**Background**
A builder of crane box girders welds the diaphragms and webs inside its girders by hand, lying in the bays. It wants an arc welding robot arm with its own pedestal, wire feeder and torch, to ride on an existing rail carriage beside the girder. The controller and welding source travel on the same carriage and are supplied separately.

**Goals**
- Carry 6 kg at the tool flange, with the wrist centre reaching 1.37 m from the waist axis.
- Bring the wrist centre 1 m out from the waist axis at any height from 0.4 to 1.6 m above the carriage.
- Put the wire on a seam 600 mm behind a 150 mm square opening.
- Turn ±150° at the waist.
- Reach 150°/s on the three main axes and 330°/s on the wrist axes.
- Repeat within ±0.1 mm at the tool flange.
- Weld at up to 300 A with 1.2 mm wire under shielding gas.

**Constraints**
- The carriage offers four M12 threads on a 392 × 420 mm rectangle.
- The tool flange follows ISO 9409-1-40-4-M6. The supply is three-phase 200 V.
- Arm, pedestal, feeder and torch together: 280 kg at most, lifted aboard by one crane hook.
- Two-shift duty among spatter, grinding dust and welding current. No welding current may pass through bearings or gears.
- 200 a year. Works cost, without controller and welding source: 15,000 euros at most.
- The maker is a medium-sized machine builder with machining, sheet metal, welding, moulding and paint shops. Regional suppliers offer forgings, extrusions, castings of every kind, gears, pressings, heat treatment and plating, and catalogue drives are freely available.

The designer's answer:

### What the girder asks of the arm

The hardest static case is the arm stretched level with 6 kg on the flange in addition to torch and feeder. I estimate 473 N m at the shoulder and 166 N m at the elbow. Wrist heights from 0.4 to 1.6 m suggest a shoulder near mid-height. A 480 mm pedestal and a shoulder 440 mm above it put that axis at 920 mm.

For reach, the shoulder stands 180 mm ahead of the waist, the lower arm is 560 mm long, and the wrist centre lies 620 mm along and 125 mm above the elbow: 180 + 560 + √(620² + 125²) = 1,372 mm.

The 125 mm offset lets the roll motor lie back over the elbow axis. With both axes in one plane, that 112 mm motor would have to start ahead of the elbow's hub, 76 mm in radius, and use up forearm length.

### Torch cable outside, feeder on the elbow

A hollow wrist would hide the torch cable. The sleeved cable is 45 mm thick, though, and a size 20 flat strain wave unit has a 20 mm bore at most. Much larger hollow units would strain the cost aim, so the wrist is solid and the cable arches outside. The price is about one turn of roll and twist together.

A feeder on the carriage would push 1.2 mm wire through metres of moving liner. On the elbow it adds about 8 kg × 9.81 × 0.56 m = 44 N m at the shoulder, which I accept.

The torch runs 90 mm beside the twist axis and its neck bends 50°, which brings the wire tip back to within 8 mm of that axis. Twisting then turns the wire almost about its own tip.

### Three heavy axes

Cycloidal reducers of 121 to 1 with built-in angular contact bearings carry waist, shoulder and elbow. The lower arm hangs on one side of its reducer. A fork with a second bearing would widen the turret and need two aligned seats.

- **Shoulder:** 2,000 W gives 6.4 N m × 121 × 0.8 = 620 N m; the reducer allows 600, against 473 needed. Lifting at 190°/s takes 473 × 3.32 / 0.8 = 1,960 W.
- **Elbow:** 750 W gives 232 N m, but the reducer is rated at 167 against 166 needed.
- **Waist:** the same 750 W motor gives 230 N m, 690 peak. With an estimated 60 kg m² stretched out, that is 11.5 rad/s², or about 0.3 s to full speed.

Twelve M10 screws hold the shoulder's carrier. At 65 N m each clamps with about 32 kN, and friction of 0.15 on their circles holds about 2,700 N m against a 1,500 N m peak.

### Wrist motors in the forearm

Motors on the bend and twist axes would make the wrist bulky where it must be slim. Motors behind the elbow would need nested shafts through the roll axis, with bearings and gears of their own. So both motors lie crosswise in the forearm and drive by toothed belts, one under each side cover. A mitre gear pair carries the twist drive round the corner. The forearm is 154 mm wide over its covers.

All three wrist axes use the same size of strain wave unit, which serves the cost aim. Roll and bend give 28 N m (57 peak), twist 10 (30 peak). The bend axis carries 6 × 9.81 × 0.206 = 12 N m of payload, about 13 from a 3 kg torch centred 0.43 m out, and about 3 from the wrist itself: 28 N m. Roll sees the same with the wrist bent square.

A key alone would let the roll axis rattle, so a clamp ring closes a split coupling on the shaft. The key only clocks it.

### Getting current and leads across the waist

Torch parts come in a 350 A class, so the cables are sized for that. One 70 mm² cable, 16 mm thick, needs a bend radius of 7.5 diameters, or 240 mm between the runs of a rolling loop. Only 181 mm lies between the clamp faces. Four 16 mm² cores, 9 mm thick, need 67.5 mm radius and get about 68. They carry 4 × 135 × 0.65 = 351 A. The motor and signal leads roll in a second loop inside them, round the base's column and behind a skirt that turns with the turret.

Above the waist a 70 mm² cable runs to the feeder. A conduit through the hollow lower arm takes leads and gas. Feeder, torch holder, neck and nozzle are insulated, and base, turret, elbow and forearm have earth leads.

### Castings, plate and bar at 200 a year

Die-casting tools would not pay at this volume, so the links are sand castings with 1.5° draft and mostly 3 to 5 mm of stock on machined faces. Base and turret are iron, since their weight sits low. Lower arm, elbow, forearm and wrist are A356 aluminium, because the shoulder has to lift them. The lower arm is a bowed box with 11 mm walls.

The pedestal is welded from plate, with 8 mm walls and a top that is faced to 22 mm after welding. Guards, skirt and bracket are laser-cut and bent or rolled. Shafts and bearing carriers are turned. Servos, reducers, bearings, belts, connectors, torch body and feed unit are bought.

### Building it and keeping it running

The waist reducer is bolted under the turret, the base is brought up to it from below, and six M14 screws go in the same way before the base meets its pedestal. The skirt follows in halves, then shoulder drive, lower arm, elbow and forearm. The wrist slides into the fork ahead of its reducer. Wrist motors sit on slotted plates: 6 mm in to fit a belt, 2 mm out to tension it.

Grease plugs serve the three large reducers and the mitre gears. The strain wave units are packed at assembly and have no ports. A battery on the connector plate keeps the encoders' positions and can be changed from outside.

### Check against the brief

- **Reach 1.37 m:** met, 1,372 mm.
- **6 kg payload:** to be tested. The shoulder has margin; elbow (166 of 167 N m), roll and bend (about 28 of 28) have none with torch and full payload together. These three need larger reducers or a lighter torch, unless the weighed parts show a margin.
- **1 m out from 0.4 to 1.6 m high:** met; 1.16 m at the top, the worse end.
- **600 mm behind a 150 mm opening:** met. Some 740 mm of torch lies ahead of its holder, within 120 mm across.
- **Waist ±150°:** met, ±170°.
- **Speeds:** met on the main axes, 170°/s at the slowest. To be tested on the wrist, whose slowest axis is geared for 370°/s: lifting 28 N m at the 330°/s asked would take 230 W from a 150 W motor, so a fully loaded wrist can't sustain it. It only has to reach it: roll's whole 360° last 1.1 s, for which the motor must give 0.4 N m at 5,500 rpm, against 0.48 rated at 3,000. The small motors are bought for 6,700 rpm. Their torque curve must show 0.4 N m plus acceleration at 5,500, or roll and bend need stronger motors.
- **±0.1 mm:** to be tested. At the wire, 0.92 m from the flange, angular error shows more.
- **300 A:** to be tested. Panel socket, cores, cable, feed unit, torch plug and torch body are rated for 350 A or more, but neck, diffuser and M6 contact tip have no stated rating. Their heating at 300 A must be worked out first, and a thicker tip chosen if it runs too hot.
- **Mass 280 kg:** met, 250 kg estimated.
- **One hook:** met by rating, 250 kg on a 340 kg eye, with the arm folded to balance.
- **Carriage, flange, supply:** met, with four M12 screws on 392 × 420 mm, four M6 threads on a 40 mm circle and 200 V servos.
- **No welding current through bearings or gears:** to be tested. Feeder and torch are insulated from the arm, but dust and spatter can bridge insulation. The 4 mm gaps at torch holder and feeder foot, and the 1.5 mm under the holder's screw heads, need covers or longer surfaces.
- **Two-shift duty:** to be tested. The waist leads are drag chain cable, rated for 10 million bending cycles. The life of reducers and bearings, and of the strain wave units' grease, is still to be calculated.
- **15,000 euros:** not costed. The solid wrist, shared drive sizes and sand castings serve it, but supplier prices and shop hours have yet to be added up.

Known weak spots: the waist leads have almost no bend radius to spare, so no thicker lead may go in. Only the controller keeps the feeder off the turret when the elbow folds back. This stays open until the buyer confirms that theirs has a safety-rated limit for it; otherwise hard stops must hold the elbow to −90° and the shoulder to −70°, which keeps the full reach. The lifting eye limits forward folding until it is unscrewed. The reducers' carrier threads must be checked against the supplier's drawing before castings are drilled.

design.py (build123d, millimetres) builds the pieces and their assembly, and ends with product, the parts list, where each made piece names the folder of its shop programs. Its other words: bodies: what moves as one, the first standing still; joins: how the copies of a body hold; joints: a tree, each at 0 in the pose drawn; couples: gears, screws, belts and cables; cables: drawn only; order: each copy with the way it comes from, and how far; show: about six seconds of the product at work; stands: false if it is held, hung or bolted down; mounted: what a wall, door or bench holds; part_of: the larger machine; yearly: how many are made in a year; spec: the ratings, loads, sizes and flows of such a product; drives: what moves each axis; tools: tool points with their payload; unit: two parts of one bought reducer or screw. Part 1 of 6:

FILE: design.py
"""Six-axis arc welding robot, 6 kg at 1.37 m, on its pedestal, with wire feeder and long torch."""

import functools
import math
from collections import defaultdict, namedtuple

from build123d import *


# ---------------------------------------------------------------- axes
PEDESTAL_H = 480
SHOULDER_X, SHOULDER_Z = 180, 440
ARM_L = 560
ROLL_Z = 125
FOREARM_L = 620
POSE = {"waist": -23, "shoulder": 13, "elbow": 18, "roll": 19, "bend": 61, "twist": -45}
# Travel of the axes. The outside torch cable bears about one turn of roll and twist together, which the controller keeps to
RANGE = {"waist": (-170, 170), "shoulder": (-90, 155), "elbow": (-170, 83), "roll": (-180, 180), "bend": (-130, 130), "twist": (-360, 360)}
# Interference limit that the controller enforces while the feeder is fitted: (shoulder, furthest that the elbow folds back), straight between the rows.
FEEDER_LIMIT = [(-90, -55), (-80, -65), (-70, -90), (0, -126), (20, -131), (50, -131), (70, -136), (155, -136)]  # 25 mm short of base, guard, turret and its lifting eye
# The same for folding forward, until the turret's lifting eye is unscrewed.
EYE_LIMIT = [(-90, 75), (-60, 77), (-30, 83), (155, 83)]

# ---------------------------------------------------------------- shop standards
PX, NX, PY, NY, PZ, NZ = (1, 0, 0), (-1, 0, 0), (0, 1, 0), (0, -1, 0), (0, 0, 1), (0, 0, -1)
ORIGIN = (0, 0, 0)
DRAFT = 1.5
STOCK = 3  # on cast faces that are machined
END_STOCK = 5  # on ends that lie across the parting, before their draft
LEAD = 0.5  # lead-in chamfer
EDGE_BREAK, BREAK_TIP = 0.5, 1  # chamfer on cut edges that a hand meets, and how far beside the edge the mill's point runs
PLAY = 0.04  # off a pilot's diameter
GRIP = 0.01  # interference of a fixed bearing in its housing; half of it on every bearing's shaft
SLIDE = 0.01  # play of an outer ring that floats in its housing
CLOSE = 0.02  # play of a key, a locating pin or a clamped shaft
DOWEL_GRIP = 0.02  # off the hole of a pressed dowel
BLEND = 6  # inside corners of castings
PITCH = {3: 0.5, 4: 0.7, 5: 0.8, 6: 1, 8: 1.25, 10: 1.5, 12: 1.75, 14: 2, 16: 2}
CLEAR = {3: 3.4, 4: 4.5, 5: 5.5, 6: 6.6, 8: 9, 10: 11, 12: 14, 14: 15.5, 16: 17.5}

# Machined features. "up" points out of the metal. A hole's points are its mouths, a pocket's the middles of its floors.
Drill = namedtuple("Drill", "points up d depth")
Ream = namedtuple("Ream", "points up d depth")
Tap = namedtuple("Tap", "points up d depth through pitch", defaults=(False, None))
Spot = namedtuple("Spot", "points up d rise")  # spot face or counterbore
Sink = namedtuple("Sink", "points up d depth")  # blind, ending in the drill's point
Countersink = namedtuple("Countersink", "points up d")  # breaks a hole's edge
Pocket = namedtuple("Pocket", "points up length width r rise")
Round = namedtuple("Round", "points up d rise cored", defaults=(0,))  # round face or relief; cored: the opening before it is cut
Seat = namedtuple("Seat", "points up d rise cored", defaults=(0,))  # bored H7, with a lead-in; over 100 across it is finish-milled
Track = namedtuple("Track", "points up d bore r rise")  # a flat ring, milled with corners of radius r
Slit = namedtuple("Slit", "points up width length reach turn", defaults=(0,))  # sawn from the side, to its points
Groove = namedtuple("Groove", "points up d width")  # turned in a bore
Rim = namedtuple("Rim", "points up arcs")  # a face's broken edge: arcs (x, y, radius, from, to) and the straights between them, with the metal on the right
CORD, GROOVE_DEPTH, GROOVE_W = 1.5, 1.15, 2.1  # O-rings: squeezed 23%, in a room filled to 73%


def facing(point, up):
    """The plane at a point whose normal is up."""
    return Plane(point, x_dir=PY if abs(up[0]) == 1 else PX if up[0] == 0 else PZ, z_dir=up)


def spread(centre, up, offsets):
    return [tuple(facing(centre, up).from_local_coords(offset)) for offset in offsets]


def polar(r, angle):
    return r * math.cos(math.radians(angle)), r * math.sin(math.radians(angle))


def radial(r, angle, z):
    """A point on a drum, and the way out there."""
    return [(*polar(r, angle), z)], (*polar(1, angle), 0)


def circle(centre, up, pcd, count, start=0):
    return spread(centre, up, [polar(pcd / 2, start + 360 * k / count) for k in range(count)])


def corners(centre, up, length, width):
    return spread(centre, up, [(a * length / 2, b * width / 2) for a in (-1, 1) for b in (-1, 1)])


def lifted(cut, by):
    return [tuple(Vector(point) + Vector(cut.up) * by) for point in cut.points]


def drafted(r, height):
    """The radius of a cast form at this height over its parting."""
    return r - abs(height) * math.tan(math.radians(DRAFT))


def faced_end(cone):
    """The radius of a cast cone's end, once its stock is faced off."""
    (d0, z0), (d1, z1) = cone[-2:]
    return (d1 + END_STOCK * (d0 - d1) / (z1 - z0)) / 2


def closed_rim(centre, up, circles):
    """Round circles (x, y, radius), listed anticlockwise, and along their tangents."""
    outward = [math.degrees(math.atan2(b[1] - a[1], b[0] - a[0]) + math.asin((a[2] - b[2]) / math.dist(a[:2], b[:2]))) - 90 for a, b in zip(circles, circles[1:] + circles[:1])]
    return Rim([centre], up, [(*c, start, start - (start - end) % 360) for c, start, end in zip(circles, outward, outward[-1:] + outward)][::-1])


def plate_rim(centre, up, length, width, r):
    return closed_rim(centre, up, [(a * (length / 2 - r), b * (width / 2 - r), r) for a, b in ((-1, 1), (-1, -1), (1, -1), (1, 1))])


def ring_recess(centre, up, bore):
    """Room in a face for an O-ring of this bore."""
    return Round([tuple(Vector(centre) - Vector(up) * GROOVE_DEPTH)], up, bore + 2 * GROOVE_W, GROOVE_DEPTH)


ZERO_W, ZERO_L, ZERO_PIN = 5, 14, 6  # at an axis's zero a gauge blade drops into a notch of both links, at the waist a pin into a hole of both


def zero_notch(mouth, up, depth):
    """Notches on the roll and twist axes stand upright, the others lie along X."""
    sides = (ZERO_L, ZERO_W) if up[1] else (ZERO_W, ZERO_L)
    return Pocket([tuple(Vector(mouth) - Vector(up) * depth)], up, *sides, ZERO_W / 2, depth)


# ---------------------------------------------------------------- bought drive units
Servo = namedtuple("Servo", "frame pilot pcd screw flange stator brake encoder shaft reach rotor")
SERVO_2000 = Servo(110, 95, 130, 8, 12, 132, 40, 28, 19, 35, 56)
SERVO_750 = Servo(80, 70, 90, 5, 8, 92, 36, 22, 19, 35, 42)
SERVO_100 = Servo(40, 30, 46, 4, 6, 56, 28, 16, 8, 25, 19)
SERVO_150 = SERVO_100._replace(stator=68)
SERVOS = {2000: SERVO_2000, 750: SERVO_750, 150: SERVO_150, 100: SERVO_100}
SERVO_PILOT_H, SOCKET_H, FLAT = 3, 6, 0.5  # FLAT: depth of the flat for a set screw

# Cycloidal reducers: z = 0 is the flange's seat and the output looks up; "motor" is how far below the motor's face lies.
# The carrier's taps stand in a group between each two cranks; "group" is one of them, as (radius, angle).
Cycloid = namedtuple("Cycloid", "od flange spigot depth nose pcd screw carrier out motor cranks crank_r crank_d out_screw thread group")
RV40 = Cycloid(190, 24, 160, 26, 34, 175, 8, 140, 50, 57, 2, 42, 44, 14, 24, [(50, -40), (50, 0), (50, 40)])
RV60 = Cycloid(183, 24, 151, 26, 34, 168, 8, 130, 50, 57, 3, 41, 40, 10, 18, [(52, -26), (52, 0), (52, 26), (29, 0)])
RV20 = Cycloid(145, 14, 124, 24, 20, 135, 6, 105, 36, 88, 2, 34, 30, 10, 18, [(36, -38), (36, 0), (36, 38)])
RV_SCREWS, RV_START, RV_PINION, RV_HUB, RV_SEAL = 16, 11.25, 22, 36, 6
RV_SET = 16  # set screw, from the motor's face
RV_BORE = 25  # old grease leaves along the input gear, to the drain behind the carrier
RV_GROOVE, RV_FACE_RING = -4, 30  # O-rings: the place of the one on the spigot, the bore of the one on the carrier
HUB_WALL = 20  # under the carrier screws
HUB_WASHER_BORE, HUB_WASHER_D, HUB_WASHER_T = 10.5, 20, 2  # ISO 7089, 300 HV, where their heads bear on aluminium

# Flat strain wave units, size 20: z = 0 is the input face and the output looks up.
WAVE_OD, WAVE_FLANGE, WAVE_PCD, WAVE_SCREWS = 79, 10, 71, 6
WAVE_BODY, WAVE_NOSE, WAVE_OUT_D, WAVE_L = 62, 22, 50, 24
WAVE_RECESS, WAVE_RECESS_H, WAVE_PILOT, WAVE_PILOT_H = 56, 5, 24, 2
WAVE_CAM, WAVE_CAM_Z, WAVE_HUB, WAVE_SET, WAVE_SHAFT_END = 49, (6, 12), 20, 15, 18
WAVE_CUP_Z, WAVE_BORE, WAVE_DISH, WAVE_DISH_Z, WAVE_FACE_RING = 16, 20, 30, 8.5, 30


def carrier_screws(rv, centre, up):
    return spread(centre, up, [polar(r, angle + 360 * k / rv.cranks) for k in range(rv.cranks) for r, angle in rv.group])


def wave_case(centre, up):
    return circle(centre, up, WAVE_PCD, WAVE_SCREWS)


def wave_output(centre, up):
    return circle(centre, up, 40, 8, 22.5)


def two_seats(start, end, seal=False):
    """A bore with a 698 bearing's seat at each end. The first bearing is fixed between shoulder and circlip.
    The second floats on a wave spring."""
    fixed, floor = start + CIRCLIP_ROOM + B698.width, end - B698.width - SPRING_H
    step = [(SHOULDER_BORE, floor - LIP_SEAT), (LIP_OD, floor - LIP_SEAT), (LIP_OD, floor)] if seal else [(SHOULDER_BORE, floor)]
    return [(B698.sliding, start), (B698.sliding, fixed), (SHOULDER_BORE, fixed), *step, (B698.sliding, floor), (B698.sliding, end)]


def circlip_groove(mouth, up):
    return Groove([(0, 0, mouth - up[2] * CIRCLIP_ROOM)], up, CIRCLIP_D, CIRCLIP_GROOVE_W)


def servo_screws(servo, centre, up):
    return circle(centre, up, servo.pcd, 4, 45)


WAVE_TAPS = Tap(wave_output((0, 0, WAVE_L), PZ), PZ, 3, 6)
Bearing = namedtuple("Bearing", "bore od width inner outer journal seat sliding")
B6008, B6909, B698 = [Bearing(bore, od, *sizes, bore + GRIP / 2, od - GRIP, od + SLIDE) for bore, od, *sizes in ((40, 68, 15, 49, 49.4), (45, 68, 12, 53, 53.4), (8, 19, 6, 11.5, 11.9))]
SHOULDER_BORE = 13
SPRING_OD, SPRING_BORE, SPRING_T, SPRING_H = 18.6, 15.3, 0.25, 1  # wave spring, 1.9 high when free
CIRCLIP_D, CIRCLIP_T, CIRCLIP_GROOVE_W, CIRCLIP_ROOM = 20, 1, 1.1, 2.6  # DIN 472 19 x 1; it leaves a shaft 0.1 of end play
CIRCLIP_W, CIRCLIP_LUG, CIRCLIP_HOLE, CIRCLIP_GAP = 2.2, 4.1, 2, 5
LIP_OD, LIP_W, LIP_SEAT = 14, 4, 4.5  # seals of the 8 mm shafts
SEAL_BORE, SEAL_OD, SEAL_W, SEAL_GRIP = 50, 62, 7, 0.25  # DIN 3760
NUT_OD, NUT_H, NUT_PITCH = 58, 9, 1.5
NUT_HOLES = Drill(circle((0, 0, NUT_H), PZ, 50, 4), PZ, 4.2, 5)  # for a straight tubular pin wrench, 56 across
CLAMP_RING_D, CLAMP_RING_W, CLAMP_RING_SCREW, CLAMP_RING_SEAT, CLAMP_RING_SLIT = 48, 34, 19, 7, 1.6
TAPER_M, TAPER_PITCH, TAPER_L = 12, 1.5, 10  # DIN 906
Plug = namedtuple("Plug", "d pitch length collar key")
GREASE_PLUG, PORT_PLUG = Plug(8, 1, 8, 12, 4), Plug(12, 1.5, 12, 17, 6)  # DIN 908
KEY_W, KEY_L, KEY_SUNK = 6, 20, 3.5  # DIN 6885 A
BELT_PITCH, BELT_W, PULLEY_TEETH = 3, 9, 24  # HTD 3M
PULLEY_R = PULLEY_TEETH * BELT_PITCH / (2 * math.pi) - 0.38
PULLEY_Y, PULLEY_L, PULLEY_MID, PULLEY_FLANGE = 57.5, 13.5, 7.25, 26
BOSS_D, BOSS_H = 10.5, 1  # a hub's land that bears on an inner ring
MITRE_TEETH, MITRE_MODULE, MITRE_FACE, MITRE_BACK, MITRE_HUB, MITRE_SET = 25, 1, 5, 23, 20, 18.5
# End stops: a urethane sleeve on an ISO 7379 shoulder screw, whose head stays clear until the sleeve's wall is squeezed by two thirds.
Stop = namedtuple("Stop", "d shoulder screw thread head head_h buffer")
WAIST_STOP, SHOULDER_STOP = Stop(16, 50, 12, 18, 24, 11, 40), Stop(20, 60, 16, 22, 30, 14, 50)
STOP_SUNK = 16
# DIN 3016 clamps: the cable's axis lies "tab" beside the screw and "h" above the seat.
Clamp = namedtuple("Clamp", "d tab h")
HARNESS_CLAMP, CORE_CLAMP, WELD_CLAMP = Clamp(30, 23, 17.8), Clamp(22, 19, 12.8), Clamp(16, 16, 10.8)
TAB_W, TAB_T, STANDOFF_D, STANDOFF_L, SHORT_STANDOFF_L = 15, 2, 12, 18, 8
EARTH_LUG_T, EARTH_LUG_L = 1, 18
WELD_LUG_T, WELD_LUG_W, WELD_LUG_D, WELD_LUG_L = 4, 22, 17, 48  # 70 mm2
WELD_LUG_END = (WELD_LUG_L, 0, WELD_LUG_T / 2)
CORE_D = 9  # the welding current crosses the waist in four cores of 16 mm2, two by two
CORES = [(a * CORE_D / 2, b * CORE_D / 2) for a in (-1, 1) for b in (-1, 1)]
SPLICE_L, SPLICE_BARREL, SPLICE_WALL = 70, 44, 2.5  # a crimped barrel in a shrink sleeve joins them to the welding cable
LOCK_WASHER_BORE, LOCK_WASHER_D, LOCK_WASHER_T = 8.8, 14.8, 2  # DIN 127, pressed flat
BOOT_T, BOOT_GRIP, SOCKET_BOOT_GRIP = 2.5, 0.4, 1.2  # rubber covers of the two welding terminals
GLAND_M, GLAND_PITCH, GLAND_BORE = 25, 1.5, 17
UNION_M, UNION_PITCH, UNION_H, FITTING_SPIGOT = 12, 1, 24, 34
GAS_SPOUT, ELBOW_STEM, ELBOW_DROP, ELBOW_REACH = 17, 8.6, 7, 24  # the gas hose leaves the elbow's conduit fitting by a stem elbow
FITTING_D, FITTING_BORE, FITTING_H, FITTING_L, FITTING_FLANGE, FITTING_HOLES = 38, 31, 27, 42, 6, 50
BRANCH_X, BRANCH_L, BRANCH_BORE = 19, 26, 18
# DIN 580 eye bolts: the base's lift the bare base and lash the robot down, the turret's lifts the robot.
Eye = namedtuple("Eye", "d length collar neck outer inner h")
BASE_EYE, TURRET_EYE = Eye(8, 13, 20, 7, 36, 20, 36.5), Eye(12, 20.5, 30, 10, 54, 30, 53)

# ---------------------------------------------------------------- pedestal
PED_W, PED_X, PED_WALL, PED_TOP_L, PED_TOP_T = 380, 10, 8, 400, 22
FOOT_L, FOOT_W, FOOT_T, FOOT_OPENING, TOP_OPENING = 430, 456, 15, 320, 160
CARRIAGE_Z = 15  # the carriage's face, which the foot's screws go into
PED_WALL_H = PEDESTAL_H - PED_TOP_T - FOOT_T
BASE_SQUARE, DOWELS = 300, [(-124, 170), (124, 170)]  # one dowel sits in a hole and one in a slot
FOOT_HOLES = Drill(corners((0, 0, FOOT_T), PZ, 392, 420), PZ, CLEAR[12], FOOT_T)
FOOT_CORNER, PED_TOP_CORNER = 12, 2
FOOT_RIM, PED_LOWER_RIM = plate_rim((0, 0, FOOT_T), PZ, FOOT_L, FOOT_W, FOOT_CORNER), plate_rim(ORIGIN, NZ, PED_TOP_L, PED_W, PED_TOP_CORNER)
PED_TOP_CUTS = [Pocket([(0, 0, PED_TOP_T)], PZ, PED_TOP_L + 30, PED_W + 30, 40, STOCK),  # the robot's seat is faced after welding, flat within 0.1
                plate_rim((0, 0, PED_TOP_T), PZ, PED_TOP_L, PED_W, PED_TOP_CORNER),
                Tap(corners((0, 0, PED_TOP_T), PZ, BASE_SQUARE, BASE_SQUARE), PZ, 16, PED_TOP_T, True),
                Ream([(x, y, PED_TOP_T) for x, y in DOWELS], PZ, 8 - DOWEL_GRIP, 10)]
PED_FIXING = Drill(circle((0, 0, PED_TOP_T + STOCK), PZ, 260, 6), PZ, CLEAR[6], PED_TOP_T + STOCK)  # tie rods hold the pedestal down for facing
PED_FIXING_HEADS = Sink(PED_FIXING.points, PZ, 14, STOCK + 6)
REGULATOR_TAP = Tap([(135, 86, PED_WALL)], PZ, 10, PED_WALL, True)

# ---------------------------------------------------------------- base
BASE_R, BASE_H, BASE_WALL, LUG_H, PAD_H = 194, 62, 16, 25, 2
BASE_FLOOR, COLUMN_ROOT = PAD_H + BASE_WALL, 20  # the well's floor and the blend at the column's root carry the arm's tilting moment
WELL_SEAT = BASE_FLOOR + 6  # of the board
LUG = [(130, 110, 20), (194, 127, 17), (160, 165, 24), (125, 170, 16)]
EYE_X, EYE_Y = 195, 130
WAIST_SEAT = 185
COLUMN_SEAT = WAIST_SEAT - RV40.out
COLUMN_R, COLUMN_WALL, COLUMN_H = 84, 16, COLUMN_SEAT + 5
STOP_R, POST_L, POST_W, STOP_PIN_D, STOP_PIN_L, RIM_SEAT = 186, 42, 60, 20, 90, BASE_H - 2
POST_HOLE = Ream([(-STOP_R, 0, RIM_SEAT)], PZ, STOP_PIN_D + 0.03, 42)
WAIST_ZERO = polar(185, 45)
BASE_ZERO = Ream([(*WAIST_ZERO, RIM_SEAT)], PZ, ZERO_PIN, 10)
# Two rolling loops cross the waist, each from a clamp on the well's floor to one in a track under the turret: the harness, and outside it the welding cores.
# Radii and angles are those of the two clamps; the bow starts at the angle "turn" and wraps round the column on the radius "wrap" (the harness's is all but flat)
Loop = namedtuple("Loop", "piece clamp radii angles turn wrap")
HARNESS_LOOP, WELD_LOOP = LOOPS = Loop("Harness clamp", HARNESS_CLAMP, (105, 122), (40, 124), -71, 5000), Loop("Welding core clamp", CORE_CLAMP, (146, 152), (54, 52), -51, 150)
LOOP_FACES, CLAMP_ARC = (BASE_FLOOR + 1, 200), 3  # a clamp holds so many degrees to each side
LOOP_TAPS = [Tap([(*polar(loop.radii[k] + loop.clamp.tab, loop.angles[k]), LOOP_FACES[k]) for loop in LOOPS], up, 6, 11.5) for k, up in enumerate((PZ, NZ))]
OUTLET_R, OUTLET_ANGLE = 81, -67.5  # the waist reducer's grease drain, between the groups of carrier screws
OUTLET_TAP = Tap(*radial(OUTLET_R, OUTLET_ANGLE, COLUMN_SEAT - HUB_WALL / 2), TAPER_M, TAPER_L + 3, False, TAPER_PITCH)
OUTLET_WAY = Drill(OUTLET_TAP.points, OUTLET_TAP.up, 9, OUTLET_R)
# The trough runs out under the skirt and rises into a box. The connector plate is bent over both, and its leg closes the box's end.
# All plugs lie level in that leg, more than 70 mm under the welding cable that swings round with the turret
TROUGH_W, TROUGH_END, TROUGH_H, BOX_Y, BOX_H = 240, 346, 52, 233, 80
TROUGH_FLOOR, TROUGH_FLOOR_W = 14, 192  # lower than the well's, to clear the plugs and hoses
LID_Y, LID_T, LID_R, LID_STEP, LID_FOOT = 182, 4, 5, 32, 4
LID_LEG = TROUGH_END + 3
TONGUE_W, WING_Y = TROUGH_W - 2 * BASE_WALL - 4, BOX_Y + LID_T  # tongue and riser lie between the walls, the top on them
PANEL_Y, PANEL_Z = LID_LEG + LID_T, 42
LID_WITHDRAW = 40  # the plate slides out from under the skirt, and lifts off
BOARD_AT, BOARD_L, BOARD_W, BOARD_T, BOARD_HOLES = (-48, 122, WELL_SEAT), 84, 50, 1.6, (74, 40)  # beside the cables' way
BOARD_HOLE_D, BOARD_IN, BOARD_OUT = 3.2, (34, 0), (-2, 15)  # the two plugs
BATTERY_AT, BATTERY_HOLES, BATTERY_LEAD = (-60, 290, BOX_H + LID_T), 66, (-19, -8)  # outside, on the connector plate
BATTERY_SPOUT = 10
BOLT_SPOTS = Spot(corners((0, 0, LUG_H), PZ, BASE_SQUARE, BASE_SQUARE), PZ, 32, STOCK + 1)
BASE_BOLTS = Drill(lifted(BOLT_SPOTS, -LUG_H), NZ, CLEAR[16], LUG_H)
EYE_TAPS = Tap(corners((0, 0, LUG_H), PZ, 2 * EYE_X, 2 * EYE_Y), PZ, 8, 15)
COLUMN_SPOTS = Spot(carrier_screws(RV40, (0, 0, COLUMN_SEAT - HUB_WALL), NZ), NZ, 24, 5)
COLUMN_HOLES = Drill(lifted(COLUMN_SPOTS, -HUB_WALL), PZ, CLEAR[RV40.out_screw], HUB_WALL)
DRAINS = Drill(corners((0, 0, BASE_FLOOR), PZ, 130, 290), PZ, 7, BASE_FLOOR - PAD_H)
LID_TAPS = Tap(corners((0, (BOX_Y + TROUGH_END) / 2, BOX_H), PZ, TROUGH_W - 18, 76), PZ, 5, 10)
LID_HOLES = [Drill(LID_TAPS.points, NZ, CLEAR[5] + 0.5, LID_T), Drill(spread(BATTERY_AT, PZ, [BATTERY_LEAD]), PZ, BATTERY_SPOUT + 1, LID_T)]
BOARD_TAPS = Tap(corners(BOARD_AT, PZ, *BOARD_HOLES), PZ, 3, 8)
BATTERY_TAPS = Tap(circle(BATTERY_AT, PZ, BATTERY_HOLES, 2), PZ, 3, LID_T, True)
EARTH_TAP = Tap([(-34, 284, 20)], PZ, 4, 8)
LUG_RIMS = [closed_rim(ORIGIN, NZ, [(a * x, b * y, drafted(r, PAD_H)) for x, y, r in LUG][::a * b]) for a in (-1, 1) for b in (-1, 1)]
BASE_CUTS = [
    Pocket(corners(ORIGIN, NZ, 320, 280), NZ, 130, 130, 40, STOCK + 1), COLUMN_SPOTS, Ream([(*DOWELS[0], 0)], NZ, 8.02, 12), Pocket([(*DOWELS[1], 12)], NZ, 11, 8.06, 4.03, 12),
    Round([(0, 0, COLUMN_H)], PZ, 2 * COLUMN_R + 4, STOCK), Seat([(0, 0, COLUMN_SEAT)], PZ, RV40.carrier, COLUMN_H - COLUMN_SEAT), ring_recess((0, 0, COLUMN_SEAT), PZ, RV_FACE_RING),
    COLUMN_HOLES, Spot([(0, 0, COLUMN_SEAT - 15)], PZ, 18, 15), Spot(POST_HOLE.points, PZ, 32, STOCK + 1), POST_HOLE, Spot(BASE_ZERO.points, PZ, 18, STOCK), BASE_ZERO,
    BOLT_SPOTS, BASE_BOLTS, Spot(EYE_TAPS.points, PZ, 22, STOCK), EYE_TAPS,
    Pocket(circle((0, (BOX_Y + TROUGH_END) / 2, BOX_H), PZ, TROUGH_W - BASE_WALL, 2), PZ, BASE_WALL + 12, TROUGH_END - BOX_Y + 36, 11, STOCK), LID_TAPS,
    *[Spot(points, PZ, 18, STOCK) for points in (BOARD_TAPS.points, LOOP_TAPS[0].points, EARTH_TAP.points)], BOARD_TAPS, EARTH_TAP, LOOP_TAPS[0], *LUG_RIMS]
# MIL-DTL-5015 receptacles: shell 32 for power and shell 28 for signals, so that the cabinet's leads can't be crossed
Socket = namedtuple("Socket", "at flange holes d barrel")
POWER_SOCKET, SIGNAL_SOCKET = SOCKETS = Socket((-8, PANEL_Y, PANEL_Z), 57, 44.5, 46, 51), Socket((-76, PANEL_Y, PANEL_Z), 51, 39.7, 40, 44)
SOCKET_BACK = 10
SOCKET_HOLES = [Drill([socket.at], PY, socket.d + 1, LID_T) for socket in SOCKETS]
SOCKET_TAPS = Tap([p for socket in SOCKETS for p in corners(socket.at, PY, socket.holes, socket.holes)], PY, 3, LID_T, True)
LID_EARTH = Tap([(-8, 284, BOX_H)], NZ, 4, LID_T, True)
LID_CURRENT = Tap([(80, PANEL_Y, PANEL_Z)], PY, GLAND_M, LID_T, True, GLAND_PITCH)
LID_UNIONS = Tap([(42, PANEL_Y, PANEL_Z + z) for z in (0, -21, 21)], PY, UNION_M, LID_T, True, UNION_PITCH)  # two for air, one for gas
TANG_D, TANG_THREAD, TANG_FLAT, TANG_L = 23, 8, 19, 43  # the welding socket's stem: the lug lies on a flat, with its square end to the shoulder
CURRENT_TAP = Tap([(0, WELD_LUG_T / 2, -TANG_FLAT - WELD_LUG_W / 2 - 0.2)], NY, 8, (TANG_D - WELD_LUG_T) / 2, True)

# ---------------------------------------------------------------- turret
DISC_R, DISC_Z = 213, (194, 220)  # at the parting
WAIST_MOTOR = WAIST_SEAT + RV40.motor
WAIST_HUB_R, WAIST_BOSS_R, GREASE_D, GREASE_TOP = 102, 92, 152, 224
BARREL_R, BARREL_CUP_R, BARREL_Y, PILLAR_Y, PILLAR_WALL = 106, 88, (-72, 68), 63, 12
SHOULDER_SEAT = -38
SHOULDER_MOTOR = SHOULDER_SEAT + RV60.motor
PILLAR = [(-15, 222, 14), (186, 222, 14), (SHOULDER_X, SHOULDER_Z, BARREL_R - 3), (30, 392, -40)]
PILLAR_ROOM = [(-60, 231, 10), (178, 231, 10), (210, 340, 10), (60, 400, 10), (-60, 280, 10)]
GUARD_Y, GUARD_T, GUARD_R = 66, 2, 2
GUARD_SCREWS = [(48, 322), (80, 362)]
FEED_RIB, FEED_RIB_H = [(54, 320, 12), (112, 378, 26)], 7  # inside the pillar's left side: through it the barrel feeds the guard's bosses as they freeze
SHOULDER_STOPS = [(174, 272), (72, 281)]  # the rear one stands further forward, clear of the waist motor
SHOULDER_GREASE_D = RV60.spigot - 8
HORN_L, HORN_W, HORN_Z = 36, 56, 112  # the horn under the disc carries the waist's buffer outside the cables
SKIRT_T, SKIRT_Z, SKIRT_GAP, SKIRT_SCREW_Z = 2, (56, 214), 0.2, 206  # gap in degrees
SKIRT_ANGLES, SEAM_ANGLE, SEAM_Z, STRIP_T, STRIP_ANGLE, STRIP_Z = (2.5, 55, 110, 165), 2.5, (80, 110, 140, 170), 4, 5, (70, 180)


def shoulder(y):
    return SHOULDER_X, y, SHOULDER_Z


WAIST_CASE_TAPS = Tap(circle((0, 0, WAIST_SEAT), NZ, RV40.pcd, RV_SCREWS, RV_START), NZ, RV40.screw, 13)
WAIST_MOTOR_TAPS = Tap(servo_screws(SERVO_750, (0, 0, WAIST_MOTOR), PZ), PZ, SERVO_750.screw, 10)
WAIST_FILL = Tap([(-56, 22, WAIST_MOTOR)], PZ, 8, WAIST_MOTOR - GREASE_TOP, True, 1)
WAIST_STOP_TAP = Tap([(STOP_R, 0, HORN_Z + STOP_SUNK)], NZ, WAIST_STOP.screw, WAIST_STOP.thread + 3)
TURRET_ZERO = Ream([(*WAIST_ZERO, DISC_Z[1] - 6)], PZ, ZERO_PIN, 18)
TURRET_EARTH = Tap([(-152, 76, DISC_Z[0] + 4.5)], NZ, 4, 8)
LOOP_TRACK = Track([(0, 0, LOOP_FACES[1])], NZ, 326, 210, 3, LOOP_FACES[1] - DISC_Z[0] + 1)  # the loops' upper runs lie in it
SPLICE_ANGLE = 132  # of the clamp that holds the welding cores' splice
SPLICE_TAP = LOOP_TAPS[1]._replace(points=[(*polar(WELD_LOOP.radii[1] + CORE_CLAMP.tab, SPLICE_ANGLE), LOOP_FACES[1])])
# The robot is lifted by the turret's eye, on one upright sling of 1.5 m, with waist, roll and twist at zero and the bend at -120:
# the arm alone with shoulder 8 and elbow 82, the arm on its pedestal with shoulder 30 and elbow 60.
TURRET_EYE_TAP = Tap([(150, 5, 534)], PZ, TURRET_EYE.d, TURRET_EYE.length + 3)  # in the barrel's web, behind the lower arm
TURRET_EYE_SPOT = Spot(TURRET_EYE_TAP.points, PZ, 50, 12)
SHOULDER_CASE_TAPS = Tap(circle(shoulder(SHOULDER_SEAT), NY, RV60.pcd, RV_SCREWS, RV_START), NY, RV60.screw, 13)
SHOULDER_MOTOR_TAPS = Tap(servo_screws(SERVO_2000, shoulder(SHOULDER_MOTOR), PY), PY, SERVO_2000.screw, 15)
SHOULDER_FILL = Tap([(SHOULDER_X, SHOULDER_MOTOR, SHOULDER_Z - 63)], PY, 8, 25, True, 1)
SHOULDER_STOP_TAPS = Tap([(x, STOP_SUNK - GUARD_Y, z) for x, z in SHOULDER_STOPS], NY, SHOULDER_STOP.screw, SHOULDER_STOP.thread + 2, True)
GUARD_TAPS = [Tap([(x, up[1] * GUARD_Y, z) for x, z in GUARD_SCREWS], up, 5, 9) for up in (NY, PY)]
DECK_Z, DECK_FITTING, DECK_HEADING = 224, (-168, -62), -70
DECK_GLANDS = Tap([(-145, 14, DECK_Z), (-187, 12, DECK_Z)], PZ, GLAND_M, DECK_Z - DISC_Z[0], True, GLAND_PITCH)
DECK_UNIONS = Tap([(x, -18, DECK_Z) for x in (-150, -183)], PZ, UNION_M, DECK_Z - DISC_Z[0], True, UNION_PITCH)
DECK_TAPS = Tap(circle((*DECK_FITTING, DECK_Z), PZ, FITTING_HOLES, 2, DECK_HEADING + 90), PZ, 4, 8)
SHIPPING_L, SHIPPING_W = 170, 300  # taps for the shipping brackets, outside the track
SHIPPING_TAPS = Tap(corners((0, 0, drafted(DISC_Z[1], SHIPPING_W / 2)), PZ, SHIPPING_L, SHIPPING_W), PZ, 8, 22, True)
SHIPPING_MOUTHS = Countersink(SHIPPING_TAPS.points, PZ, 9.5)
SKIRT_TAPS = [Tap(*radial(DISC_R, half + angle, SKIRT_SCREW_Z), 5, 10) for half in (0, 180) for angle in SKIRT_ANGLES]
STRIP_TAPS = [Tap(*radial(DISC_R, SEAM_ANGLE, z), 4, STRIP_T, True) for z in SEAM_Z]
DECK = [(*DECK_FITTING, 33), *[(x, y, 20) for x, y, _ in DECK_GLANDS.points]]
TURRET_RIMS = [Rim([shoulder(BARREL_Y[0])], NY, [(0, 0, drafted(BARREL_R, BARREL_Y[0]), 360, 0)]), Rim([shoulder(BARREL_Y[1])], PY, [(0, 0, drafted(BARREL_CUP_R, 1), 0, 360)]),
               closed_rim((0, 0, DECK_Z), PZ, DECK)]
TURRET_CUTS = [
    Round([(0, 0, WAIST_SEAT)], NZ, 2 * WAIST_HUB_R + 6, 6, GREASE_D - 4), Seat([(0, 0, WAIST_SEAT + 28)], NZ, RV40.spigot, 28, GREASE_D), WAIST_CASE_TAPS,
    Round([(STOP_R, 0, HORN_Z)], NZ, 70, END_STOCK), Spot(WAIST_STOP_TAP.points, NZ, WAIST_STOP.d, STOP_SUNK), WAIST_STOP_TAP,
    LOOP_TRACK, Spot(LOOP_TAPS[1].points[1:] + SPLICE_TAP.points, NZ, 30, STOCK + 1), LOOP_TAPS[1], SPLICE_TAP, Spot(TURRET_EARTH.points, NZ, 56, STOCK), TURRET_EARTH,
    Pocket([(-13, 0, WAIST_MOTOR)], PZ, 114, 88, 11, 6), Seat([(0, 0, GREASE_TOP - 1)], PZ, SERVO_750.pilot, WAIST_MOTOR - GREASE_TOP + 1), WAIST_MOTOR_TAPS, WAIST_FILL,
    ring_recess((0, 0, WAIST_MOTOR), PZ, SERVO_750.pilot), Spot(TURRET_ZERO.points, PZ, 16, STOCK), TURRET_ZERO, TURRET_EYE_SPOT, TURRET_EYE_TAP,
    Pocket([(-162, -30, DECK_Z)], PZ, 110, 150, 11, 6), Round([(*DECK_FITTING, DISC_Z[0] - 1)], PZ, FITTING_SPIGOT + 1, DECK_Z - DISC_Z[0] + 1), DECK_GLANDS, DECK_UNIONS, DECK_TAPS,
    Round([shoulder(BARREL_Y[0])], NY, 2 * BARREL_R + 4, STOCK, 174), Round([shoulder(SHOULDER_SEAT)], NY, RV60.od + 6, SHOULDER_SEAT - BARREL_Y[0], SHOULDER_GREASE_D - 4),
    Seat([shoulder(SHOULDER_SEAT + 28)], NY, RV60.spigot, 28, SHOULDER_GREASE_D - 6), SHOULDER_CASE_TAPS, zero_notch((SHOULDER_X + BARREL_R - 6, BARREL_Y[0], SHOULDER_Z), NY, 4),
    Spot(lifted(SHOULDER_STOP_TAPS, STOP_SUNK), NY, 44, STOCK), Spot(SHOULDER_STOP_TAPS.points, NY, SHOULDER_STOP.d, STOP_SUNK), SHOULDER_STOP_TAPS,
    Spot(GUARD_TAPS[0].points, NY, 22, STOCK), GUARD_TAPS[0],
    Round([shoulder(SHOULDER_MOTOR)], PY, 160, STOCK + 1), Seat([shoulder(-6)], PY, SERVO_2000.pilot, SHOULDER_MOTOR + 6), SHOULDER_MOTOR_TAPS, SHOULDER_FILL,
    ring_recess(shoulder(SHOULDER_MOTOR), PY, SERVO_2000.pilot), Spot(GUARD_TAPS[1].points, PY, 22, STOCK), GUARD_TAPS[1], *TURRET_RIMS]
GUARD = [(56, 310), (94, 358), (62, 420), (62, 510), (-46, 510), (-194, 356), (-194, 310)]
GUARD_FOLDS, GUARD_LEG, GUARD_RELIEF = (3, 4, 5), GUARD_Y - GUARD_R, 1

# ---------------------------------------------------------------- lower arm
ARM_FACE, ARM_INNER, ARM_PARTING, ARM_HUB, ARM_OUTER, ARM_WALL = -75, -78, -86, -122, -175, 11
ARM_SEAT = SHOULDER_SEAT - RV60.out
ARM = [(0, 0, 96), (499, 275, -470), (0, ARM_L, 80), (328, 265, 480)]
ARM_TUNNEL = [(0, 0, 66), (499, 275, -470 - ARM_WALL), (0, ARM_L, 54), (328, 265, 480 - ARM_WALL)]
ARM_ROOM = (98, 446)  # the box between the hubs
ARM_ENDS = [(76, 10), (498, 162)]  # where the outer wall ends, and the slant of that edge
ARM_SLOPE = 62
ARM_HUBS, HUB_FLOOR = ((0, RV60), (ARM_L, RV20)), ARM_SEAT - HUB_WALL
ARM_SPOTS = [Spot(carrier_screws(rv, (0, HUB_FLOOR, z), NY), NY, HUB_WASHER_D + 2, 5) for z, rv in ARM_HUBS]
ARM_DRAINS = Tap([(0, HUB_FLOOR, z) for z in (0, ARM_L)], NY, 8, HUB_WALL, True, 1)
ARM_FIXING = Drill([p for z, rv in ARM_HUBS for p in spread((0, ARM_SEAT + STOCK, z), PY, [polar(26, side * 180 / rv.cranks) for side in (-1, 1)])], PY, CLEAR[6], HUB_WALL + 2 * STOCK)  # both hubs are bolted down for machining
ARM_FIXING_HEADS = Sink(ARM_FIXING.points, PY, 14, STOCK + 6)
ELBOW_STOP, STOP_PAD_W, STOP_PAD_L, STOP_PAD_H, STOP_PAD_SEAT, STOP_PAD_HOLES = (20, ARM_FACE, 385), 40, 60, 25, 16, 34
ELBOW_STOP_TAPS = Tap(circle(ELBOW_STOP, PY, STOP_PAD_HOLES, 2, 90), PY, 8, ARM_FACE - ARM_INNER + ARM_WALL, True)
CLIP_TAPS = Tap([(-38, ARM_OUTER, 330), (-18, ARM_OUTER, 485)], NY, 5, ARM_WALL, True)
ARM_CLAMP_TAPS = Tap([(30, HUB_FLOOR, 48), (14, HUB_FLOOR, ARM_L - 36)], NY, 6, 12)  # the welding cable is clamped in both mouths of the tunnel
ARM_LANDS = [(x, z, r - 7) for x, z, r in ARM[::2]]
ARM_RIMS = [*[Rim([(x, ARM_FACE, z)], PY, [(0, 0, drafted(r, ARM_FACE - ARM_PARTING), 360, 0)]) for x, z, r in ARM_LANDS],
            *[Rim([(x, ARM_HUB, z)], NY, [(0, 0, drafted(r, ARM_HUB - ARM_PARTING), *span)]) for (x, z, r), span in zip(ARM[::2], ((8, -165), (148, -4)))]]
ARM_CUTS = [
    Round([(0, ARM_FACE, 0)], PY, 190, STOCK, 120), Round([(0, ARM_FACE, ARM_L)], PY, 160, STOCK + 1, 96),
    Seat([(0, ARM_SEAT, 0)], PY, RV60.carrier, ARM_FACE - ARM_SEAT), Seat([(0, ARM_SEAT, ARM_L)], PY, RV20.carrier, ARM_FACE - ARM_SEAT),
    *[ring_recess((0, ARM_SEAT, z), PY, RV_FACE_RING) for z in (0, ARM_L)], Pocket([ELBOW_STOP], PY, STOP_PAD_W, STOP_PAD_L + 4, 11, STOCK), ELBOW_STOP_TAPS, *ARM_SPOTS,
    *[Drill(spots.points, NY, CLEAR[rv.out_screw], HUB_WALL) for spots, (_, rv) in zip(ARM_SPOTS, ARM_HUBS)], Spot(ARM_DRAINS.points, NY, HUB_WASHER_D + 2, 5), ARM_DRAINS, CLIP_TAPS,
    Round(ARM_CLAMP_TAPS.points, NY, STANDOFF_D + 3, 5), ARM_CLAMP_TAPS, *[zero_notch((r - 2, ARM_FACE, z), PY, 9) for _, z, r in ARM[::2]], *ARM_RIMS]

# ---------------------------------------------------------------- elbow
ELBOW_R, ELBOW_CUP_R, ELBOW_FAR, CHIN_Y = 76, 66, 80, 60
ELBOW_SEAT = ARM_SEAT + RV20.out
ELBOW_MOTOR = ELBOW_SEAT + RV20.motor
ELBOW_GREASE_D, ELBOW_WALL = 116, 16
ELBOW_REAR, ELBOW_NOSE, ELBOW_TOP = 30, 268, 203
ELBOW_TUBE = [(142, ELBOW_REAR - END_STOCK), (142, 185), (120, ELBOW_NOSE + END_STOCK)]
ELBOW_ROOM = [(56, -10), (56, 44), (112, 44), (122, 49), (122, 183), (109, 235), (99, 240), (78, 240), (78, 310)]
SADDLE_X, SADDLE_Y = (42, 252), 42
CHIN = [(50, 42, 14), (235, 44, 16), (248, 105, 14), (50, 120, 14)]
CHIN_ROOM = [(92, 47, 8), (228, 47, 8), (228, 105, 8), (60, 105, 8), (60, 82, 8)]
PORT_X, PORT_Z, PORT_Y, PORT_R, PORT_OPEN, PORT_T = (124, 196), 148, -70, 36, 23, 5
CAP_R, CAP_L, CAP_WALL, CAP_EDGE, CAP_RISE, CAP_FLANGE_T, CAP_PCD = (52, 44), 136, 3, 12, 8, 4, 122
SLEEVE_D, RING_PCD = 84, 102


def roll(x):
    return x, 0, ROLL_Z


ELBOW_CASE_TAPS = Tap(circle((0, ELBOW_SEAT, 0), NY, RV20.pcd, RV_SCREWS, RV_START), NY, RV20.screw, 13)
ELBOW_MOTOR_TAPS = Tap(servo_screws(SERVO_750, (0, ELBOW_MOTOR, 0), PY), PY, SERVO_750.screw, 10)
ELBOW_FILL = Tap([(0, ELBOW_MOTOR, -48)], PY, 8, ELBOW_WALL, True, 1)
ELBOW_EARTH = Tap([(ELBOW_REAR, 30, ROLL_Z + 36)], NX, 4, 8)
CLAMP_RING_X, KEY_PORT_Y = (73, 92), 65
KEY_PORTS = Tap([(x, KEY_PORT_Y, ROLL_Z + CLAMP_RING_SCREW) for x in CLAMP_RING_X], PY, PORT_PLUG.d, PORT_PLUG.length, True, PORT_PLUG.pitch)  # the way to the roll coupling's screws
ELBOW_GLAND = Tap([(125, CHIN_Y - 1.5, 62)], PY, GLAND_M, 8.5, True, GLAND_PITCH)
PORT_TAPS = Tap([(PORT_X[0] + 4, PORT_Y, PORT_Z - 29), (PORT_X[0] + 4, PORT_Y, PORT_Z + 29), (PORT_X[1] + 29, PORT_Y, PORT_Z)], NY, 4, 11)
PORT_FITTING, PORT_HEADING = (190, PORT_Z), 192
PORT_PLATE_TAPS = Tap(circle((*PORT_FITTING, PORT_T), PZ, FITTING_HOLES, 2, PORT_HEADING + 90), PZ, 4, PORT_T, True)
JUNCTION_X, JUNCTION_L, JUNCTION_W, JUNCTION_H = 136, 52, 30, 22
JUNCTION_TAPS = Tap(circle((JUNCTION_X, PORT_Z, 0), NZ, JUNCTION_L - 8, 2), NZ, 3, PORT_T, True)
# Each trunk turns a corner in the conduit's fitting, hangs down into the chin and rises along the wall into the junction, on three diameters at the least
Trunk = namedtuple("Trunk", "d corner down bottom rise entry")
POWER_TRUNK, SIGNAL_TRUNK = Trunk(11, (-9, 3, 34), 194, 49, 111, 118), Trunk(10, (1, 0, 25), 183, 60, 122, 129)
LEAST_BEND, FITTING_BEND, TRUNK_UP, TRUNK_Y, TRUNK_STEP = 3, 36, -1, (-39, -54), (101, 121)
ROLL_CASE_TAPS = Tap(wave_case(roll(ELBOW_REAR), NX), NX, 4, 9)
CAP_TAPS = Tap(circle(roll(ELBOW_REAR), NX, CAP_PCD, 2), NX, 4, 9)
RING_TAPS = Tap(circle(roll(ELBOW_NOSE), PX, RING_PCD, 6), PX, 5, 12)
BRACKET_TAPS = Tap(corners((165, 0, ELBOW_TOP), PZ, 120, 52), PZ, 8, 16)
ELBOW_RIMS = [Rim([(0, ELBOW_SEAT, 0)], NY, [(0, 0, drafted(ELBOW_R, ELBOW_SEAT), 370, 80)]), Rim([(0, ELBOW_FAR, 0)], PY, [(0, 0, drafted(ELBOW_CUP_R, 1), 0, 360)]),
              Rim([roll(ELBOW_REAR)], NX, [(0, 0, ELBOW_TUBE[0][0] / 2, 30, -210)]), Rim([roll(ELBOW_NOSE)], PX, [(0, 0, faced_end(ELBOW_TUBE), 360, 0)])]
ELBOW_CUTS = [
    Round([(0, ELBOW_SEAT, 0)], NY, 2 * ELBOW_R + 4, 10, 110), Seat([(0, ELBOW_SEAT + 26, 0)], NY, RV20.spigot, 26, ELBOW_GREASE_D), ELBOW_CASE_TAPS,
    Pocket([(sum(PORT_X) / 2, PORT_Y, PORT_Z)], NY, 150, 78, 39, STOCK), PORT_TAPS,
    Round([(0, ELBOW_MOTOR, 0)], PY, 116, STOCK + 1), Seat([(0, ELBOW_MOTOR - ELBOW_WALL - 1, 0)], PY, SERVO_750.pilot, ELBOW_WALL + 1), ELBOW_MOTOR_TAPS, ELBOW_FILL,
    ring_recess((0, ELBOW_MOTOR, 0), PY, SERVO_750.pilot), Spot(ELBOW_GLAND.points, PY, 36, 2), ELBOW_GLAND,
    Pocket([(ELBOW_REAR, 0, ROLL_Z + 16)], NX, 150, 124, 11, 5), Seat([roll(45)], NX, WAVE_BODY, 45 - ELBOW_REAR, 56), ROLL_CASE_TAPS, CAP_TAPS,
    Pocket([(ELBOW_REAR + 16, 0, ROLL_Z + 48)], NX, 22, 14, 7, 16), ELBOW_EARTH, Spot(KEY_PORTS.points, PY, PORT_PLUG.collar + 1, 6), KEY_PORTS, zero_notch((ELBOW_R, ELBOW_SEAT, 0), NY, 6),
    Round([roll(ELBOW_NOSE)], PX, 126, 6, 72), Seat([roll(239)], PX, SLEEVE_D, ELBOW_NOSE - 239, 78), RING_TAPS,
    Pocket([(147, 0, ELBOW_TOP)], PZ, 226, 110, 11, 4), BRACKET_TAPS, *ELBOW_RIMS]

# Roll drive; turned outlines are (diameter, place on the axis) and lie along the forearm.
NECK_X, RING_D, RING_END, RING_RECESS = 325, 116, 323, 304
BEARING_X = (205, 280)
SEAL_X = BEARING_X[1] + B6909.width
SPACER_L = BEARING_X[1] - BEARING_X[0] - B6008.width
ROLL_INPUT = ELBOW_REAR - WAVE_FLANGE
ROLL_OUTPUT = ROLL_INPUT + WAVE_L
RETAINER_D, RETAINER_BORE, RETAINER_PCD, RETAINER_T = 83.5, 61, 75, 3
SLEEVE_X = BEARING_X[0] + 0.2  # short of the bearing, so that the retainer clamps the outer rings
ROLL_HOUSING = ([(SLEEVE_D - PLAY, SLEEVE_X), (SLEEVE_D - PLAY, ELBOW_NOSE), (RING_D, ELBOW_NOSE), (RING_D, RING_END)],
                [(B6008.seat, SLEEVE_X), (B6008.seat, SEAL_X), (SEAL_OD, SEAL_X), (SEAL_OD, SEAL_X + SEAL_W + 1), (55, SEAL_X + SEAL_W + 1), (55, RING_RECESS), (88, RING_RECESS), (88, RING_END)])
RING_SPOTS = Spot(circle((0, 0, ELBOW_NOSE + 40), PZ, RING_PCD, 6), PZ, 9.5, RING_END - ELBOW_NOSE - 40)
SLEEVE_TAPS = Tap(circle((0, 0, SLEEVE_X), NZ, RETAINER_PCD, 4, 45), NZ, 4, 8)
RING_SIDE_TAPS = [Tap(*radial(RING_D / 2, 197, x), 4, 8) for x in (274, 305)]  # for a cable clip; two screws close them
ROLL_HOUSING_CUTS = [RING_SPOTS, Drill(RING_SPOTS.points, PZ, CLEAR[5], 40), zero_notch((0, RING_D / 2 - 1, RING_END), PZ, 6), SLEEVE_TAPS]
STUB_D, STUB_X, KEY_X, THREAD_X, WINDOW_X, SHAFT_FLANGE, NECK_PILOT, NECK_PCD = 22, (60, 102), 84, (192, 207), 150, 12, 40, 70
SHAFT_D, SHAFT_BORE = 36, 24
# The front journal is the larger, so that each bearing is pressed over its own width only.
ROLL_SHAFT = ([(STUB_D - CLOSE, STUB_X[0]), (STUB_D - CLOSE, STUB_X[1]), (SHAFT_D, STUB_X[1] + 8), (SHAFT_D, THREAD_X[0]), (B6008.journal, THREAD_X[0] + 2),
               (B6008.journal, BEARING_X[1] + LEAD), (B6909.journal, BEARING_X[1] + LEAD), (B6909.journal, SEAL_X), (SEAL_BORE, SEAL_X),
               (SEAL_BORE, NECK_X - SHAFT_FLANGE), (84, NECK_X - SHAFT_FLANGE), (84, NECK_X), (NECK_PILOT - PLAY, NECK_X), (NECK_PILOT - PLAY, NECK_X + 4)],
              [(0, 125), (SHAFT_BORE, 125), (SHAFT_BORE, NECK_X + 4)])
SHAFT_HOLES = Drill(circle((0, 0, NECK_X), PZ, NECK_PCD, 6), PZ, CLEAR[6], SHAFT_FLANGE)
ROLL_SHAFT_CUTS = [SHAFT_HOLES, Pocket([(0, 5, WINDOW_X)], PY, 18, 44, 9, 14), Pocket([(0, STUB_D / 2 - KEY_SUNK, KEY_X)], PY, KEY_W, KEY_L, KEY_W / 2, KEY_SUNK)]
# A clamp ring with two screws closes the coupling's split hub on the stub and holds 150 N m without play; the key lies in the slit and only clocks it.
# The ring lies against a shoulder and is pegged to the hub, so that its screws face their ports when the roll axis stands at its zero.
COUPLING_T, COUPLING_L, COUPLING_HUB, COUPLING_STEP, COUPLING_FLOOR = 9, 56, 28, 32, 14
CLAMP_RING_Z = (sum(CLAMP_RING_X) - CLAMP_RING_W) / 2 - ROLL_OUTPUT
PEG_D, PEG_L, PEG_Z = 4, 12, CLAMP_RING_Z + CLAMP_RING_W / 2
COUPLING = ([(WAVE_PILOT - PLAY, 0.2 - WAVE_PILOT_H), (WAVE_PILOT - PLAY, 0), (WAVE_OUT_D, 0), (WAVE_OUT_D, COUPLING_T), (COUPLING_STEP, COUPLING_T), (COUPLING_STEP, CLAMP_RING_Z),
             (COUPLING_HUB - PLAY, CLAMP_RING_Z), (COUPLING_HUB - PLAY, COUPLING_L)], [(0, COUPLING_FLOOR), (STUB_D, COUPLING_FLOOR), (STUB_D, COUPLING_L)])
COUPLING_SLIT = Slit([(0, 0, COUPLING_FLOOR + 2)], NX, KEY_W + 0.1, COUPLING_STEP + 4, COUPLING_L - COUPLING_FLOOR)
COUPLING_PEG = Drill([(-COUPLING_HUB / 2, 0, PEG_Z)], NX, PEG_D + 0.2, COUPLING_HUB)  # through both halves: the coupling fits either way round
CLAMP_RING = tuple([(d, CLAMP_RING_Z), (d, CLAMP_RING_Z + CLAMP_RING_W)] for d in (CLAMP_RING_D, COUPLING_HUB))
CLAMP_RING_SPOTS = Spot([(CLAMP_RING_SEAT, CLAMP_RING_SCREW, x - ROLL_OUTPUT) for x in CLAMP_RING_X], PX, 11, 14)
PEG_SPOT = Spot([(CLAMP_RING_D / 2 - 0.5, 0, PEG_Z)], PX, 8, 1)
CLAMP_RING_CUTS = [
    CLAMP_RING_SPOTS, Drill(CLAMP_RING_SPOTS.points, PX, CLEAR[6], CLAMP_RING_SEAT - 0.5), Tap(lifted(CLAMP_RING_SPOTS, -CLAMP_RING_SEAT - CLAMP_RING_SLIT / 2), PX, 6, 8, True),
    Spot(lifted(CLAMP_RING_SPOTS, -CLAMP_RING_SEAT - 8), NX, 11, 14), PEG_SPOT, Ream(PEG_SPOT.points, PX, PEG_D - DOWEL_GRIP, PEG_L),
    Slit([(0, COUPLING_HUB / 2 - 2, PEG_Z)], PX, CLAMP_RING_SLIT, CLAMP_RING_W + 4, 14, 90)]
COUPLING_HOLES = Drill(wave_output(ORIGIN, NZ), NZ, CLEAR[3], COUPLING_T)
INNER_SPACER = ([(B6008.inner, 0), (B6008.inner, SPACER_L)], [(B6008.bore + 0.2, 0), (B6008.bore + 0.2, SPACER_L)])
OUTER_SPACER = ([(B6008.od - 0.2, 0), (B6008.od - 0.2, SPACER_L)], [(62, 0), (62, SPACER_L)])
ADAPTER_T, SPIGOT_D, SPIGOT_H = 7, WAVE_RECESS - PLAY, WAVE_RECESS_H - 0.2
ADAPTER = ([(WAVE_OD, -ADAPTER_T), (WAVE_OD, 0), (SPIGOT_D, 0), (SPIGOT_D, SPIGOT_H)], [(SERVO_100.pilot, -ADAPTER_T), (SERVO_100.pilot, SPIGOT_H)])
ADAPTER_TAPS = Tap(servo_screws(SERVO_100, (0, 0, -ADAPTER_T), NZ), NZ, 4, 7.5)  # blind: the grease lies behind them
ADAPTER_CUTS = [Drill(wave_case((0, 0, -ADAPTER_T), NZ), NZ, CLEAR[4], ADAPTER_T), ADAPTER_TAPS, ring_recess((0, 0, -ADAPTER_T), NZ, SERVO_100.pilot)]

# ---------------------------------------------------------------- forearm
FORE_X, FORE_R, FORE_Y, FORK_Y = 390, 51, 57, 34
NECK = [(110, NECK_X - END_STOCK), (110, 372), (92, 400)]
FORK = [(FOREARM_L + 70, -70, 8), (FOREARM_L + 70, 70, 8), (FOREARM_L - 112, 70, 8), (FOREARM_L - 87, 0, -18), (FOREARM_L - 112, -70, 8)]
BEND_TEETH, TWIST_TEETH = 177, 121
BEND_BELT, TWIST_BELT = [(teeth - PULLEY_TEETH) * BELT_PITCH / 2 for teeth in (BEND_TEETH, TWIST_TEETH)]  # between the pulleys
BELT_SLACK, BELT_TAKE_UP = 6, 2  # a motor slides in until its belt lifts over the flange, and out to tension it
PLATE_SLOT, PLATE_SHIFT = BELT_SLACK + BELT_TAKE_UP, (BELT_SLACK - BELT_TAKE_UP) / 2
MOTOR_Y, PLATE_L, PLATE_W, PLATE_T, PLATE_HOLES = 45, 56, 70, 4, (32, 59)
BAY_X, BAY_L, BAY_W, WINDOW_L, WINDOW_W = FOREARM_L - (BEND_BELT + TWIST_BELT) / 2 + PLATE_SHIFT, 150, 73, 135, 47
CHEEK_Y, CHEEK_D = 51, 86
CHEEK_BOSS_Y, CHEEK_BOSS_D = 30, 88  # inside the right cheek: it gives the bend reducer's screws 11 mm of thread
COVER_R, COVER_H, COVER_WALL, COVER_EDGE, COVER_SEAT = 47, 20, 4, 12, 13
COVER_SCREWS = [(355, 0), (548, -34), (548, 34)]
NECK_TAPS = Tap(circle((NECK_X, 0, 0), NX, NECK_PCD, 6), NX, 6, 15)
PLATE_TAPS = [Tap(corners((FOREARM_L - belt + PLATE_SHIFT, up[1] * MOTOR_Y, 0), up, *PLATE_HOLES), up, 4, 9, True) for belt, up in ((BEND_BELT, NY), (TWIST_BELT, PY))]
COVER_TAPS = [Tap([(x, up[1] * FORE_Y, z) for x, z in COVER_SCREWS], up, 4, 9) for up in (NY, PY)]
BEND_CASE_TAPS = Tap(wave_case((FOREARM_L, WAVE_FLANGE - CHEEK_Y, 0), NY), NY, 4, CHEEK_Y - WAVE_FLANGE - CHEEK_BOSS_Y, True)
CHEEK_TAPS = Tap(circle((FOREARM_L, CHEEK_Y, 0), PY, RETAINER_PCD, 4, 45), PY, 4, 9)
FOREARM_EARTH = Tap([(462, -MOTOR_Y, 30)], NY, 4, 9, True)
SIDE_R = drafted(FORE_R, FORE_Y)
FOREARM_RIMS = [*[Rim([(0, up[1] * FORE_Y, 0)], up, [(FORE_X, 0, SIDE_R, 160, 90), (FOREARM_L, 0, SIDE_R, 90, -90), (FORE_X, 0, SIDE_R, -90, -160)]) for up in (NY, PY)],
                Rim([(NECK_X, 0, 0)], NX, [(0, 0, NECK[0][0] / 2, 360, 0)])]
FOREARM_CUTS = [
    *[cut for k, up in enumerate((NY, PY)) for cut in (
        Pocket([((FORE_X + FOREARM_L) / 2, up[1] * FORE_Y, 0)], up, FOREARM_L - FORE_X + 112, 112, 40, STOCK + 1),
        Pocket([(BAY_X, up[1] * MOTOR_Y, 0)], up, BAY_L, BAY_W, 9, FORE_Y - MOTOR_Y), PLATE_TAPS[k], COVER_TAPS[k])],
    Round([(FOREARM_L, WAVE_FLANGE - CHEEK_Y, 0)], NY, CHEEK_D - 4, FORE_Y - CHEEK_Y + WAVE_FLANGE, 52),
    Seat([(FOREARM_L, 1 - CHEEK_BOSS_Y, 0)], NY, WAVE_BODY, BEND_CASE_TAPS.depth + 1, 52), BEND_CASE_TAPS,
    Round([(FOREARM_L, CHEEK_Y, 0)], PY, CHEEK_D, FORE_Y - CHEEK_Y, 52), Seat([(FOREARM_L, FORK_Y - 1, 0)], PY, B6008.sliding, CHEEK_Y - FORK_Y + 1, 52), CHEEK_TAPS,
    Round([(NECK_X, 0, 0)], NX, 116, 6, 30), Seat([(NECK_X + 6, 0, 0)], NX, NECK_PILOT, 6, 32), NECK_TAPS, FOREARM_EARTH,
    zero_notch((NECK_X, 0, RING_D / 2 - 1), NX, 6), zero_notch((FOREARM_L + FORE_R + 1, FORE_Y, 0), PY, 10), *FOREARM_RIMS]
COVER_SPOTS = Spot([(x, y, COVER_SEAT) for x, y in COVER_SCREWS], PZ, 8, COVER_H - COVER_SEAT)
COVER_CUTS = [Pocket([((FORE_X + FOREARM_L) / 2, 0, 0)], NZ, FOREARM_L - FORE_X + 104, 104, 40, STOCK + 1), Drill(lifted(COVER_SPOTS, -COVER_SEAT), NZ, CLEAR[4], COVER_SEAT), COVER_SPOTS]
PLATE_MOTOR_TAPS = Tap(servo_screws(SERVO_100, ORIGIN, NZ), NZ, 4, PLATE_T, True)
INPUT_T, INPUT_BOSS, INPUT_NOSE, NOSE_D = 4, PULLEY_Y - CHEEK_Y, SPIGOT_H + CIRCLIP_ROOM, 26
INPUT_COVER = ([(24, -INPUT_BOSS), (24, -INPUT_T), (WAVE_OD, -INPUT_T), (WAVE_OD, 0), (SPIGOT_D, 0), (SPIGOT_D, SPIGOT_H), (NOSE_D, SPIGOT_H), (NOSE_D, INPUT_NOSE)],
               [(LIP_OD, -INPUT_BOSS), (LIP_OD, LIP_SEAT - INPUT_BOSS), (SHOULDER_BORE, LIP_SEAT - INPUT_BOSS), (SHOULDER_BORE, SPIGOT_H - B698.width), (B698.sliding, SPIGOT_H - B698.width), (B698.sliding, INPUT_NOSE)])
INPUT_GROOVE = circlip_groove(INPUT_NOSE, PZ)
INPUT_HOLES = Drill(wave_case((0, 0, -INPUT_T), NZ), NZ, CLEAR[4], INPUT_T)

# ---------------------------------------------------------------- wrist
WRIST_R, WRIST_Y, WRIST_END, TWIST_INPUT = 47, 31.5, 156, 162
WRIST_CONE = [(86, 0), (82, WRIST_END + END_STOCK)]
WRIST_FLATS = (80, 130)  # the flat sides run out between these
WRIST_ROOM = [(32, 0), (32, 46), (46, 56), (50, 98), (66, 120), (66, 136), (50, 144), (50, 200)]
WRIST_SEAT, CHAMBER_D, CHAMBER_Y, TRUNNION_Y, TRUNNION_T, TRUNNION_PCD = WAVE_L - CHEEK_Y, 48, -18, 26, 5, 58
